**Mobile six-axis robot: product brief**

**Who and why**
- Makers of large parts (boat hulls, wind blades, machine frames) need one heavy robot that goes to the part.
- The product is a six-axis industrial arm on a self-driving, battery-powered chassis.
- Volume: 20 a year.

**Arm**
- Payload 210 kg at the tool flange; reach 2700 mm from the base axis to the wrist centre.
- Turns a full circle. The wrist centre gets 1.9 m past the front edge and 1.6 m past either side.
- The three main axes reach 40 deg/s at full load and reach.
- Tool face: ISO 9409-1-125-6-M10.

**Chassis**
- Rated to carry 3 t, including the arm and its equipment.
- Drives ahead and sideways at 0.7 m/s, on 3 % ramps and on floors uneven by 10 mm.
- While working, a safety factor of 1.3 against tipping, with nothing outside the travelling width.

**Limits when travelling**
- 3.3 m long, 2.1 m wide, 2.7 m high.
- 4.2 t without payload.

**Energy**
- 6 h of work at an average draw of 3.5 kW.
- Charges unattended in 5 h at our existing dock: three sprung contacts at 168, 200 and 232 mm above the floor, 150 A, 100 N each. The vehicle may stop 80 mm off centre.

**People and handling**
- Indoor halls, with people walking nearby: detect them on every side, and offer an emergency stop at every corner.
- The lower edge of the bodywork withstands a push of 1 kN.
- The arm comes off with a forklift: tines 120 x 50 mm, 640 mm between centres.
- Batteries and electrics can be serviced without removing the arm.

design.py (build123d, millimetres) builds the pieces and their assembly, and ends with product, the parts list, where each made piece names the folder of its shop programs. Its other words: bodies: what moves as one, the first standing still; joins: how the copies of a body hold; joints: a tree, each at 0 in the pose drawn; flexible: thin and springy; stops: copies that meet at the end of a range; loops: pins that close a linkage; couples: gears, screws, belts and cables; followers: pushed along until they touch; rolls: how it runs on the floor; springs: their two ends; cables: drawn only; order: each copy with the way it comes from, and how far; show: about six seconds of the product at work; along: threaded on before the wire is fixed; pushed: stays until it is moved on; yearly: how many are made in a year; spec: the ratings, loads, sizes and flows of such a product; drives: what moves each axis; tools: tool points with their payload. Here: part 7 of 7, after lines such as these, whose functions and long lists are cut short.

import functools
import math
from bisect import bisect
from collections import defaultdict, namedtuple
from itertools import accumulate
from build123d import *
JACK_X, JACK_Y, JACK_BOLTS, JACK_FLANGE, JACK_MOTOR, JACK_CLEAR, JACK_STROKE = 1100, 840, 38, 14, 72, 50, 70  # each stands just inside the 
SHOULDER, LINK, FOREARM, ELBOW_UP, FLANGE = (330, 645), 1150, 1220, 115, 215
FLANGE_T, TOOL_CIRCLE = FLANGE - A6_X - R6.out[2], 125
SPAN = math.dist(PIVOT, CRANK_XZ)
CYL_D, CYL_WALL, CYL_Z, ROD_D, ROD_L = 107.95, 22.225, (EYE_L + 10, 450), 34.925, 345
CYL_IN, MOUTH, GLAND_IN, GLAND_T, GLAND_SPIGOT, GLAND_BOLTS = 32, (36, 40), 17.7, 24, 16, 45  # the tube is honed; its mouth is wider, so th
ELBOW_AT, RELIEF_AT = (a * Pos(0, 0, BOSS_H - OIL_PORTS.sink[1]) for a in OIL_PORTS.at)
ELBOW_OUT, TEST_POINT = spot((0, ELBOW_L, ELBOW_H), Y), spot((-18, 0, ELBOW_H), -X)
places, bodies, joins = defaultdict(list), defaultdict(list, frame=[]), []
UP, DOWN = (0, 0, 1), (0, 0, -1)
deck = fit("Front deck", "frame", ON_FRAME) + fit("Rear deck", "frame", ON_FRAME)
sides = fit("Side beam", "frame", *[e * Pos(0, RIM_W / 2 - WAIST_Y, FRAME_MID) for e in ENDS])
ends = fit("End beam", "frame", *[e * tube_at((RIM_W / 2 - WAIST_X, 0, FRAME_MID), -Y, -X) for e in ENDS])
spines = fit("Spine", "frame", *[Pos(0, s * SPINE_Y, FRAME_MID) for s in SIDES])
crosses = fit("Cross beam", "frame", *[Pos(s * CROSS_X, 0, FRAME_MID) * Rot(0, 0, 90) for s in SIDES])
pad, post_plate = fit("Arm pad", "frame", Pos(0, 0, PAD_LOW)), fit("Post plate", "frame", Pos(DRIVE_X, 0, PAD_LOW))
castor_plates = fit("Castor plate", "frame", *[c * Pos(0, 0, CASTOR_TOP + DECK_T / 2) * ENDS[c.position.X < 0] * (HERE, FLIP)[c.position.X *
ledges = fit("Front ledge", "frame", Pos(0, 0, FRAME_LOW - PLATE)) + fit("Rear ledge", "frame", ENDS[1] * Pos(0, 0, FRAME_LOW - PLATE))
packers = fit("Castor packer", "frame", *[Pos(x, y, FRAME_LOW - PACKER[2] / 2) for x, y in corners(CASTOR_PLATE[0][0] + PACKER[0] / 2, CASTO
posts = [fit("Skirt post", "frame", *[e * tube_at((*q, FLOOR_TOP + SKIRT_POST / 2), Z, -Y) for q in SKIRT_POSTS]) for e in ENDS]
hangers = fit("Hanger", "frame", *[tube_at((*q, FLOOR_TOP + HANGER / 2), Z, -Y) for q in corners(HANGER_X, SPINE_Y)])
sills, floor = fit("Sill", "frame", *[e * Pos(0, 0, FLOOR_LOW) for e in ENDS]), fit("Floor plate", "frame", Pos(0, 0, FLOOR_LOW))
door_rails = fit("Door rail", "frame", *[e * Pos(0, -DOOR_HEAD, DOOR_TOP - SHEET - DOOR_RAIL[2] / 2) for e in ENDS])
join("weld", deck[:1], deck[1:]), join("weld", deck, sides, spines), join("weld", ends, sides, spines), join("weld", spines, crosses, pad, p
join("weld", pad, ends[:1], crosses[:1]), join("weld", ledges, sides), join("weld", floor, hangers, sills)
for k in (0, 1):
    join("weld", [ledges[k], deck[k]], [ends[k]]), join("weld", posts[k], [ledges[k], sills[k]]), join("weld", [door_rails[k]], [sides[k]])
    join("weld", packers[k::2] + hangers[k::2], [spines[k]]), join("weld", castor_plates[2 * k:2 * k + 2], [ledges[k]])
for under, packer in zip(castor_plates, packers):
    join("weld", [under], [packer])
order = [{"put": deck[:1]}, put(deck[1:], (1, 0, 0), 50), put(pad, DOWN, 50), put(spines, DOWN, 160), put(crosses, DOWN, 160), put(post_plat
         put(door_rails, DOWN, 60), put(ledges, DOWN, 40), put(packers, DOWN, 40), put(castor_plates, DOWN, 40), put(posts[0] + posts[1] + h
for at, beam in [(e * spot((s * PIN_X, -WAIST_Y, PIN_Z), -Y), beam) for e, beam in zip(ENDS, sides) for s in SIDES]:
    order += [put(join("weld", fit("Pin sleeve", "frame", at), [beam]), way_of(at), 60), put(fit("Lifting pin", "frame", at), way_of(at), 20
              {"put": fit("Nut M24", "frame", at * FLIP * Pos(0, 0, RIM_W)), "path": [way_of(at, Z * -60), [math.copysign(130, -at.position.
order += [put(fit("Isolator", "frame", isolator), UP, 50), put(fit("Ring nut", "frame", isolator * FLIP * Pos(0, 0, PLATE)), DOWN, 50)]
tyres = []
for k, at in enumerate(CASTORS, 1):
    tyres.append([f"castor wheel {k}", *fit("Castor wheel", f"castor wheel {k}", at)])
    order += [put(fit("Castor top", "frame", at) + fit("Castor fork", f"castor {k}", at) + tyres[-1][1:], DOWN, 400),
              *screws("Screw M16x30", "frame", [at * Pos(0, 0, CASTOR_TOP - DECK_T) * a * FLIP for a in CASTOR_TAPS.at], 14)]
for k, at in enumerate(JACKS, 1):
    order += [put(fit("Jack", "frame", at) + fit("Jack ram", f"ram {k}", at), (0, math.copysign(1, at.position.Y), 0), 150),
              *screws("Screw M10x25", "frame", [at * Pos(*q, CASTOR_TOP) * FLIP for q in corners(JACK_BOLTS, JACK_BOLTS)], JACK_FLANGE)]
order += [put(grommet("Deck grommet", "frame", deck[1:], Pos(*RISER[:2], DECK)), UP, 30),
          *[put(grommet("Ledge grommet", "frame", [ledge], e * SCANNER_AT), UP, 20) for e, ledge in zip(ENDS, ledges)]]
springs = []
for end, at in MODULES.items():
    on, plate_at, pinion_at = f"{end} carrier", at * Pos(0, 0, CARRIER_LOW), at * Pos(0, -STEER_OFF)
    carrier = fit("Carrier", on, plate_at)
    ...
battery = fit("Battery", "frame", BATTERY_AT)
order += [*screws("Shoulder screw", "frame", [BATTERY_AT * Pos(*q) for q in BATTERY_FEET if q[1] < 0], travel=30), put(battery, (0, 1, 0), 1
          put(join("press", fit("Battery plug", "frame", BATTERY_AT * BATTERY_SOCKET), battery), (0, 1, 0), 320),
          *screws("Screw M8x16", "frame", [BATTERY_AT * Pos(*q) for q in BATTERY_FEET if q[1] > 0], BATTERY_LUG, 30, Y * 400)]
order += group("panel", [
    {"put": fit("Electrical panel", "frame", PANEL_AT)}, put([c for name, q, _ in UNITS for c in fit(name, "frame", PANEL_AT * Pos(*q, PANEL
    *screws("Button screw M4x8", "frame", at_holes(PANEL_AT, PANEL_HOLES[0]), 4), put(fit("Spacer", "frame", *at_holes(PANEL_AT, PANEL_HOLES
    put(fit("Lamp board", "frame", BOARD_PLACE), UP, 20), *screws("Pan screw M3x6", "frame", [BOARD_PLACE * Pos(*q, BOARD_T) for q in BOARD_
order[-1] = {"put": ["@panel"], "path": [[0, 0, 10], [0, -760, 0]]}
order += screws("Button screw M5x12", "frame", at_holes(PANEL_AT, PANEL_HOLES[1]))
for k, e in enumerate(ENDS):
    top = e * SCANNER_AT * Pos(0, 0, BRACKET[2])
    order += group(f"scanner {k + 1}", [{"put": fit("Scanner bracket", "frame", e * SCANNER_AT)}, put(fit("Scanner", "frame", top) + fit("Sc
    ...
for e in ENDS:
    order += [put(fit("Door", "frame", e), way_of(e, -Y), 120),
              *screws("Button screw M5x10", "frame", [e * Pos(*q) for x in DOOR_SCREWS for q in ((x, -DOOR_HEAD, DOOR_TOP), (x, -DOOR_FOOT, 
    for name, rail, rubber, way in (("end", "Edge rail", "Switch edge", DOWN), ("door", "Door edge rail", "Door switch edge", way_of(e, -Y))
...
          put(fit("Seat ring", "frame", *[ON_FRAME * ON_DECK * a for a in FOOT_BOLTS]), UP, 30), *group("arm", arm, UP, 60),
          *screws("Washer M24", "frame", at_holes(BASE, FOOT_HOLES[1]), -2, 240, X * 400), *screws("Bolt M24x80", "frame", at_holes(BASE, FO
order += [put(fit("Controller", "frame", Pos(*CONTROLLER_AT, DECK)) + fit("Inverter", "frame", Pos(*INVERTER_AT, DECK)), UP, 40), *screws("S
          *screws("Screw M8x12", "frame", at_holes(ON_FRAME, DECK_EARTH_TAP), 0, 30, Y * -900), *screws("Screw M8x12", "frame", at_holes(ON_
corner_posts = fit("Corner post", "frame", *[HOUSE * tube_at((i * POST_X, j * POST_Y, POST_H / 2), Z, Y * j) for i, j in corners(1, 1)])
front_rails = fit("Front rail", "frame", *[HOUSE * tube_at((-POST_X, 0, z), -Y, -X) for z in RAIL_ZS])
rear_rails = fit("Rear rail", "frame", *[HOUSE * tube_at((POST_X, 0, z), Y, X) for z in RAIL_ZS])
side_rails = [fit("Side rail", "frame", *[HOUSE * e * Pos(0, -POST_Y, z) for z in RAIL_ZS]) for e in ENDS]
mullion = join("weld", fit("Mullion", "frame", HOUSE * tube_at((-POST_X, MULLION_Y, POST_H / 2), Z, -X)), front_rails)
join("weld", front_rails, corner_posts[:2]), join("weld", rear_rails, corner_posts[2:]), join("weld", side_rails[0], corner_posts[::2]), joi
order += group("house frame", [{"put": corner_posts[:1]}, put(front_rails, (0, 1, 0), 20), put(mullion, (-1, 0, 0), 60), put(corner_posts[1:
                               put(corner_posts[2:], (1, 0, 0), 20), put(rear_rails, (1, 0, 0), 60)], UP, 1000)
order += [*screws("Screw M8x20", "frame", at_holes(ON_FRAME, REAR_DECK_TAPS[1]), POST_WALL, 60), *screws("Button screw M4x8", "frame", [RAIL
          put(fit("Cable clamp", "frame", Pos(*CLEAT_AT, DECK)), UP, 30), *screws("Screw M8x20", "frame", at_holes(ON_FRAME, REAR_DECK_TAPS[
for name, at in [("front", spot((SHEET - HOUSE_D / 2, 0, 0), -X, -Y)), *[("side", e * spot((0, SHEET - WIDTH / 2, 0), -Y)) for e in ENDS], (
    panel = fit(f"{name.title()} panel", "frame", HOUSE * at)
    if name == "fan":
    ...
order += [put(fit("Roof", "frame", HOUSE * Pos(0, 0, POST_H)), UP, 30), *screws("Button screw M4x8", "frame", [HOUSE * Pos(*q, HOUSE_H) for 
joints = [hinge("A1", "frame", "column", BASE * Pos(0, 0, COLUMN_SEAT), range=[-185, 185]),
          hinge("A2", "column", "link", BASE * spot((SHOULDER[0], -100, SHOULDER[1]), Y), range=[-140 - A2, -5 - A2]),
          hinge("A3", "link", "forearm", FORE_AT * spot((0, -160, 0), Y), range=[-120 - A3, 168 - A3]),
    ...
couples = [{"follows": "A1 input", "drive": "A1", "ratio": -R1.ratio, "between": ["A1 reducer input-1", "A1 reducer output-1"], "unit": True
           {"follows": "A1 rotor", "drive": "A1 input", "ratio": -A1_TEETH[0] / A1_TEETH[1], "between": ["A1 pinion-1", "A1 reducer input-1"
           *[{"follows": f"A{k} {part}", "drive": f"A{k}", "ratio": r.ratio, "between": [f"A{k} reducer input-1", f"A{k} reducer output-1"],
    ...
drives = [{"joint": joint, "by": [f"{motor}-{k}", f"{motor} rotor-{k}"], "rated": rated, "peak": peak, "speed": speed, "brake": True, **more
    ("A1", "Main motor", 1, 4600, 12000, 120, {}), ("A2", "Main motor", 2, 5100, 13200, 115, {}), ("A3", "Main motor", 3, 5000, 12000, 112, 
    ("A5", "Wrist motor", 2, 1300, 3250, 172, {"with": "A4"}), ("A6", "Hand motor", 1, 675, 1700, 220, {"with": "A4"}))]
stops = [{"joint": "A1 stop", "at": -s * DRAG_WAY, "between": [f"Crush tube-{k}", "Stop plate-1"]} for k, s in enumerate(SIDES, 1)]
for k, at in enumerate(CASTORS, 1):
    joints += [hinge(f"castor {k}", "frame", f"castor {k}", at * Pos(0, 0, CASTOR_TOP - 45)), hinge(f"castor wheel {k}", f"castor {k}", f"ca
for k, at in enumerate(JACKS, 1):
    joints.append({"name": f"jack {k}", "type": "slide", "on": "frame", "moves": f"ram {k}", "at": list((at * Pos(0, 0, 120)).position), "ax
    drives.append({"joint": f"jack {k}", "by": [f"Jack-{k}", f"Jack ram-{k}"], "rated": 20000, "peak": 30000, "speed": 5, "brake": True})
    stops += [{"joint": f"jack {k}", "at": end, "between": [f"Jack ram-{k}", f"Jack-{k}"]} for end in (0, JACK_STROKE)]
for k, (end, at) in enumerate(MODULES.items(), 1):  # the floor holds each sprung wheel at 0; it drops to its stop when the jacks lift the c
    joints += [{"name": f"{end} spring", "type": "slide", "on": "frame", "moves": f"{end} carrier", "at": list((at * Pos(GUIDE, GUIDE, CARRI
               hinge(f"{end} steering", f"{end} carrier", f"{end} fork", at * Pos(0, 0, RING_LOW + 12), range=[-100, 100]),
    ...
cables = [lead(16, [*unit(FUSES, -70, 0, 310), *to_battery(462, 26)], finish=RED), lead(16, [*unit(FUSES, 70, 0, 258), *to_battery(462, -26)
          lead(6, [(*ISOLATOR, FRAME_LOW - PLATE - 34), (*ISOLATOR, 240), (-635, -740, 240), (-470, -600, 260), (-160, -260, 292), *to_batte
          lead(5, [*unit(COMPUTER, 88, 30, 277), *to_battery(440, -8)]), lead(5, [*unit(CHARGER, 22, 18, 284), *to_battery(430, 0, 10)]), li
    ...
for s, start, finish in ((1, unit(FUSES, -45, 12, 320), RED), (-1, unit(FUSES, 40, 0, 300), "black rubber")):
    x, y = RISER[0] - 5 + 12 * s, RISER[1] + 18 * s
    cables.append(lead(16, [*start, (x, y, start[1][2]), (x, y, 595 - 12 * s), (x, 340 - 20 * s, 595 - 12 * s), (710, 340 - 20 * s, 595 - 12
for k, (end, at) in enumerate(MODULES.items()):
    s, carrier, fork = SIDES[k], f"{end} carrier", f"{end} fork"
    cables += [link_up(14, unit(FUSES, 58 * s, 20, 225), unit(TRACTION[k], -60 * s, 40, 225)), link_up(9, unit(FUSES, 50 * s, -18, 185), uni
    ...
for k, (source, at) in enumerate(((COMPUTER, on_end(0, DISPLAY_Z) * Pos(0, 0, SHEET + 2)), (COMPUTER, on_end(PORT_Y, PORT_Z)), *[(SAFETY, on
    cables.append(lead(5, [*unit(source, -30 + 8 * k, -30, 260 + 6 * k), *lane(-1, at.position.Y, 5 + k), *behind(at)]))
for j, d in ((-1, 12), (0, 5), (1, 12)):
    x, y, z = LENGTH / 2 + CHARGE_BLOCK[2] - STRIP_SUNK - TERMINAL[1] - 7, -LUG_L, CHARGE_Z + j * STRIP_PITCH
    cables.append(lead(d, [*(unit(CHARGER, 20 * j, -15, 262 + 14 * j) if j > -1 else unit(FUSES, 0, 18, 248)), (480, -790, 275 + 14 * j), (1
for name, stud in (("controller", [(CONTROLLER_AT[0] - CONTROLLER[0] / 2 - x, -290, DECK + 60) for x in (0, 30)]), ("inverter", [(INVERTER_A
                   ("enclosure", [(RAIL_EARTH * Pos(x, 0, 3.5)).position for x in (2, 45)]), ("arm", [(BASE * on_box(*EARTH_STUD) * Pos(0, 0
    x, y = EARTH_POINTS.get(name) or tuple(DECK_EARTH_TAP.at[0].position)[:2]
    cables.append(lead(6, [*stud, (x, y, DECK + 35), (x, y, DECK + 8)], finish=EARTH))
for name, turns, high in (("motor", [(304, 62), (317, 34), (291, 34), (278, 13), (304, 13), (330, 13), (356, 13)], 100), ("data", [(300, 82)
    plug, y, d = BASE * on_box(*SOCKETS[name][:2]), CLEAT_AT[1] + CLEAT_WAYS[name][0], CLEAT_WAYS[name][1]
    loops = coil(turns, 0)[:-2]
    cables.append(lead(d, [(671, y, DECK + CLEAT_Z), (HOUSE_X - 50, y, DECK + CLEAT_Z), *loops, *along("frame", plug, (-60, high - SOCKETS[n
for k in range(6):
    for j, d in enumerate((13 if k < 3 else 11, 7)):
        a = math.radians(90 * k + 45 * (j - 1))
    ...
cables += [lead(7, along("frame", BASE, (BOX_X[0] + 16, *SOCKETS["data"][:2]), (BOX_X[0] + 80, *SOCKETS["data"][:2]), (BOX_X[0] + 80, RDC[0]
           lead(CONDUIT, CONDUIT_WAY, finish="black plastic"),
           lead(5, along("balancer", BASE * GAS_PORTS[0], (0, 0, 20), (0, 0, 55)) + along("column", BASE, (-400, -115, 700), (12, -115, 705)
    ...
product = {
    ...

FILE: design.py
    "bodies": dict(bodies), "joins": joins, "joints": joints, "couples": couples, "drives": drives, "stops": stops, "springs": springs,
    "followers": [{"joint": "A1 stop", "between": ["Stop ring-1", "Column-1"], "pushed": True}],
    "loops": [{"between": ["rod", "link"], "at": list((B * Pos(0, 0, SPAN)).position), "axis": NEAR}],
    "rolls": {"along": [-1, 0, 0], "wheels": tyres},
    "tools": [{"on": "Tool flange-1", "at": list((S * Pos(FLANGE, 0, 0)).position), "payload_kg": 210}],
    "cables": cables,
    "order": order,
    "show": [{"move": {"roll": 600}, "seconds": 1.2},
             {"move": {f"jack {k}": JACK_CLEAR for k in range(1, 5)}, "seconds": 0.5},
             {"move": {"A2": 45, "A3": -75, "A5": 150}, "seconds": 1.5},
             {"move": {"A1": 70, "A2": 80, "A3": -85, "A4": 90, "A6": 180}, "seconds": 1.5},
             {"move": {"A1": -40, "A2": 55, "A3": -70, "A4": 0, "A5": 190, "A6": -180}, "seconds": 1.5},
             {"move": {"A1": 0, "A2": 0, "A3": 0, "A5": 0, "A6": 0}, "seconds": 1.2},
             {"move": {**{f"jack {k}": 0 for k in range(1, 5)}, "front steering": 90, "rear steering": 90}, "seconds": 0.5}],
    # The mass is an estimate: arm 1077 kg, controller 150, and about 2450 for the chassis with its battery, inverter, jacks and covers
    "spec": {"grams": 3700000, "volts": 51.2, "mates": [["Tool flange-1", f"PCD {TOOL_CIRCLE}"]],
             "flows": [{"of": "oil", "bar": 195, "in": list((B * Pos(0, (ROD_D / 2 + CYL_IN) / 2, CYL_Z[1] - MOUTH[1])).position), "out": list((B * ELBOW_AT * ELBOW_OUT * Pos(0, 0, -5)).position), "bore": 12}],
             "loads": [{"in": "Cylinder-1", "bar": 195}, {"on": "Tool flange-1", "newtons": 2060, "way": list(DOWN)}]},
}
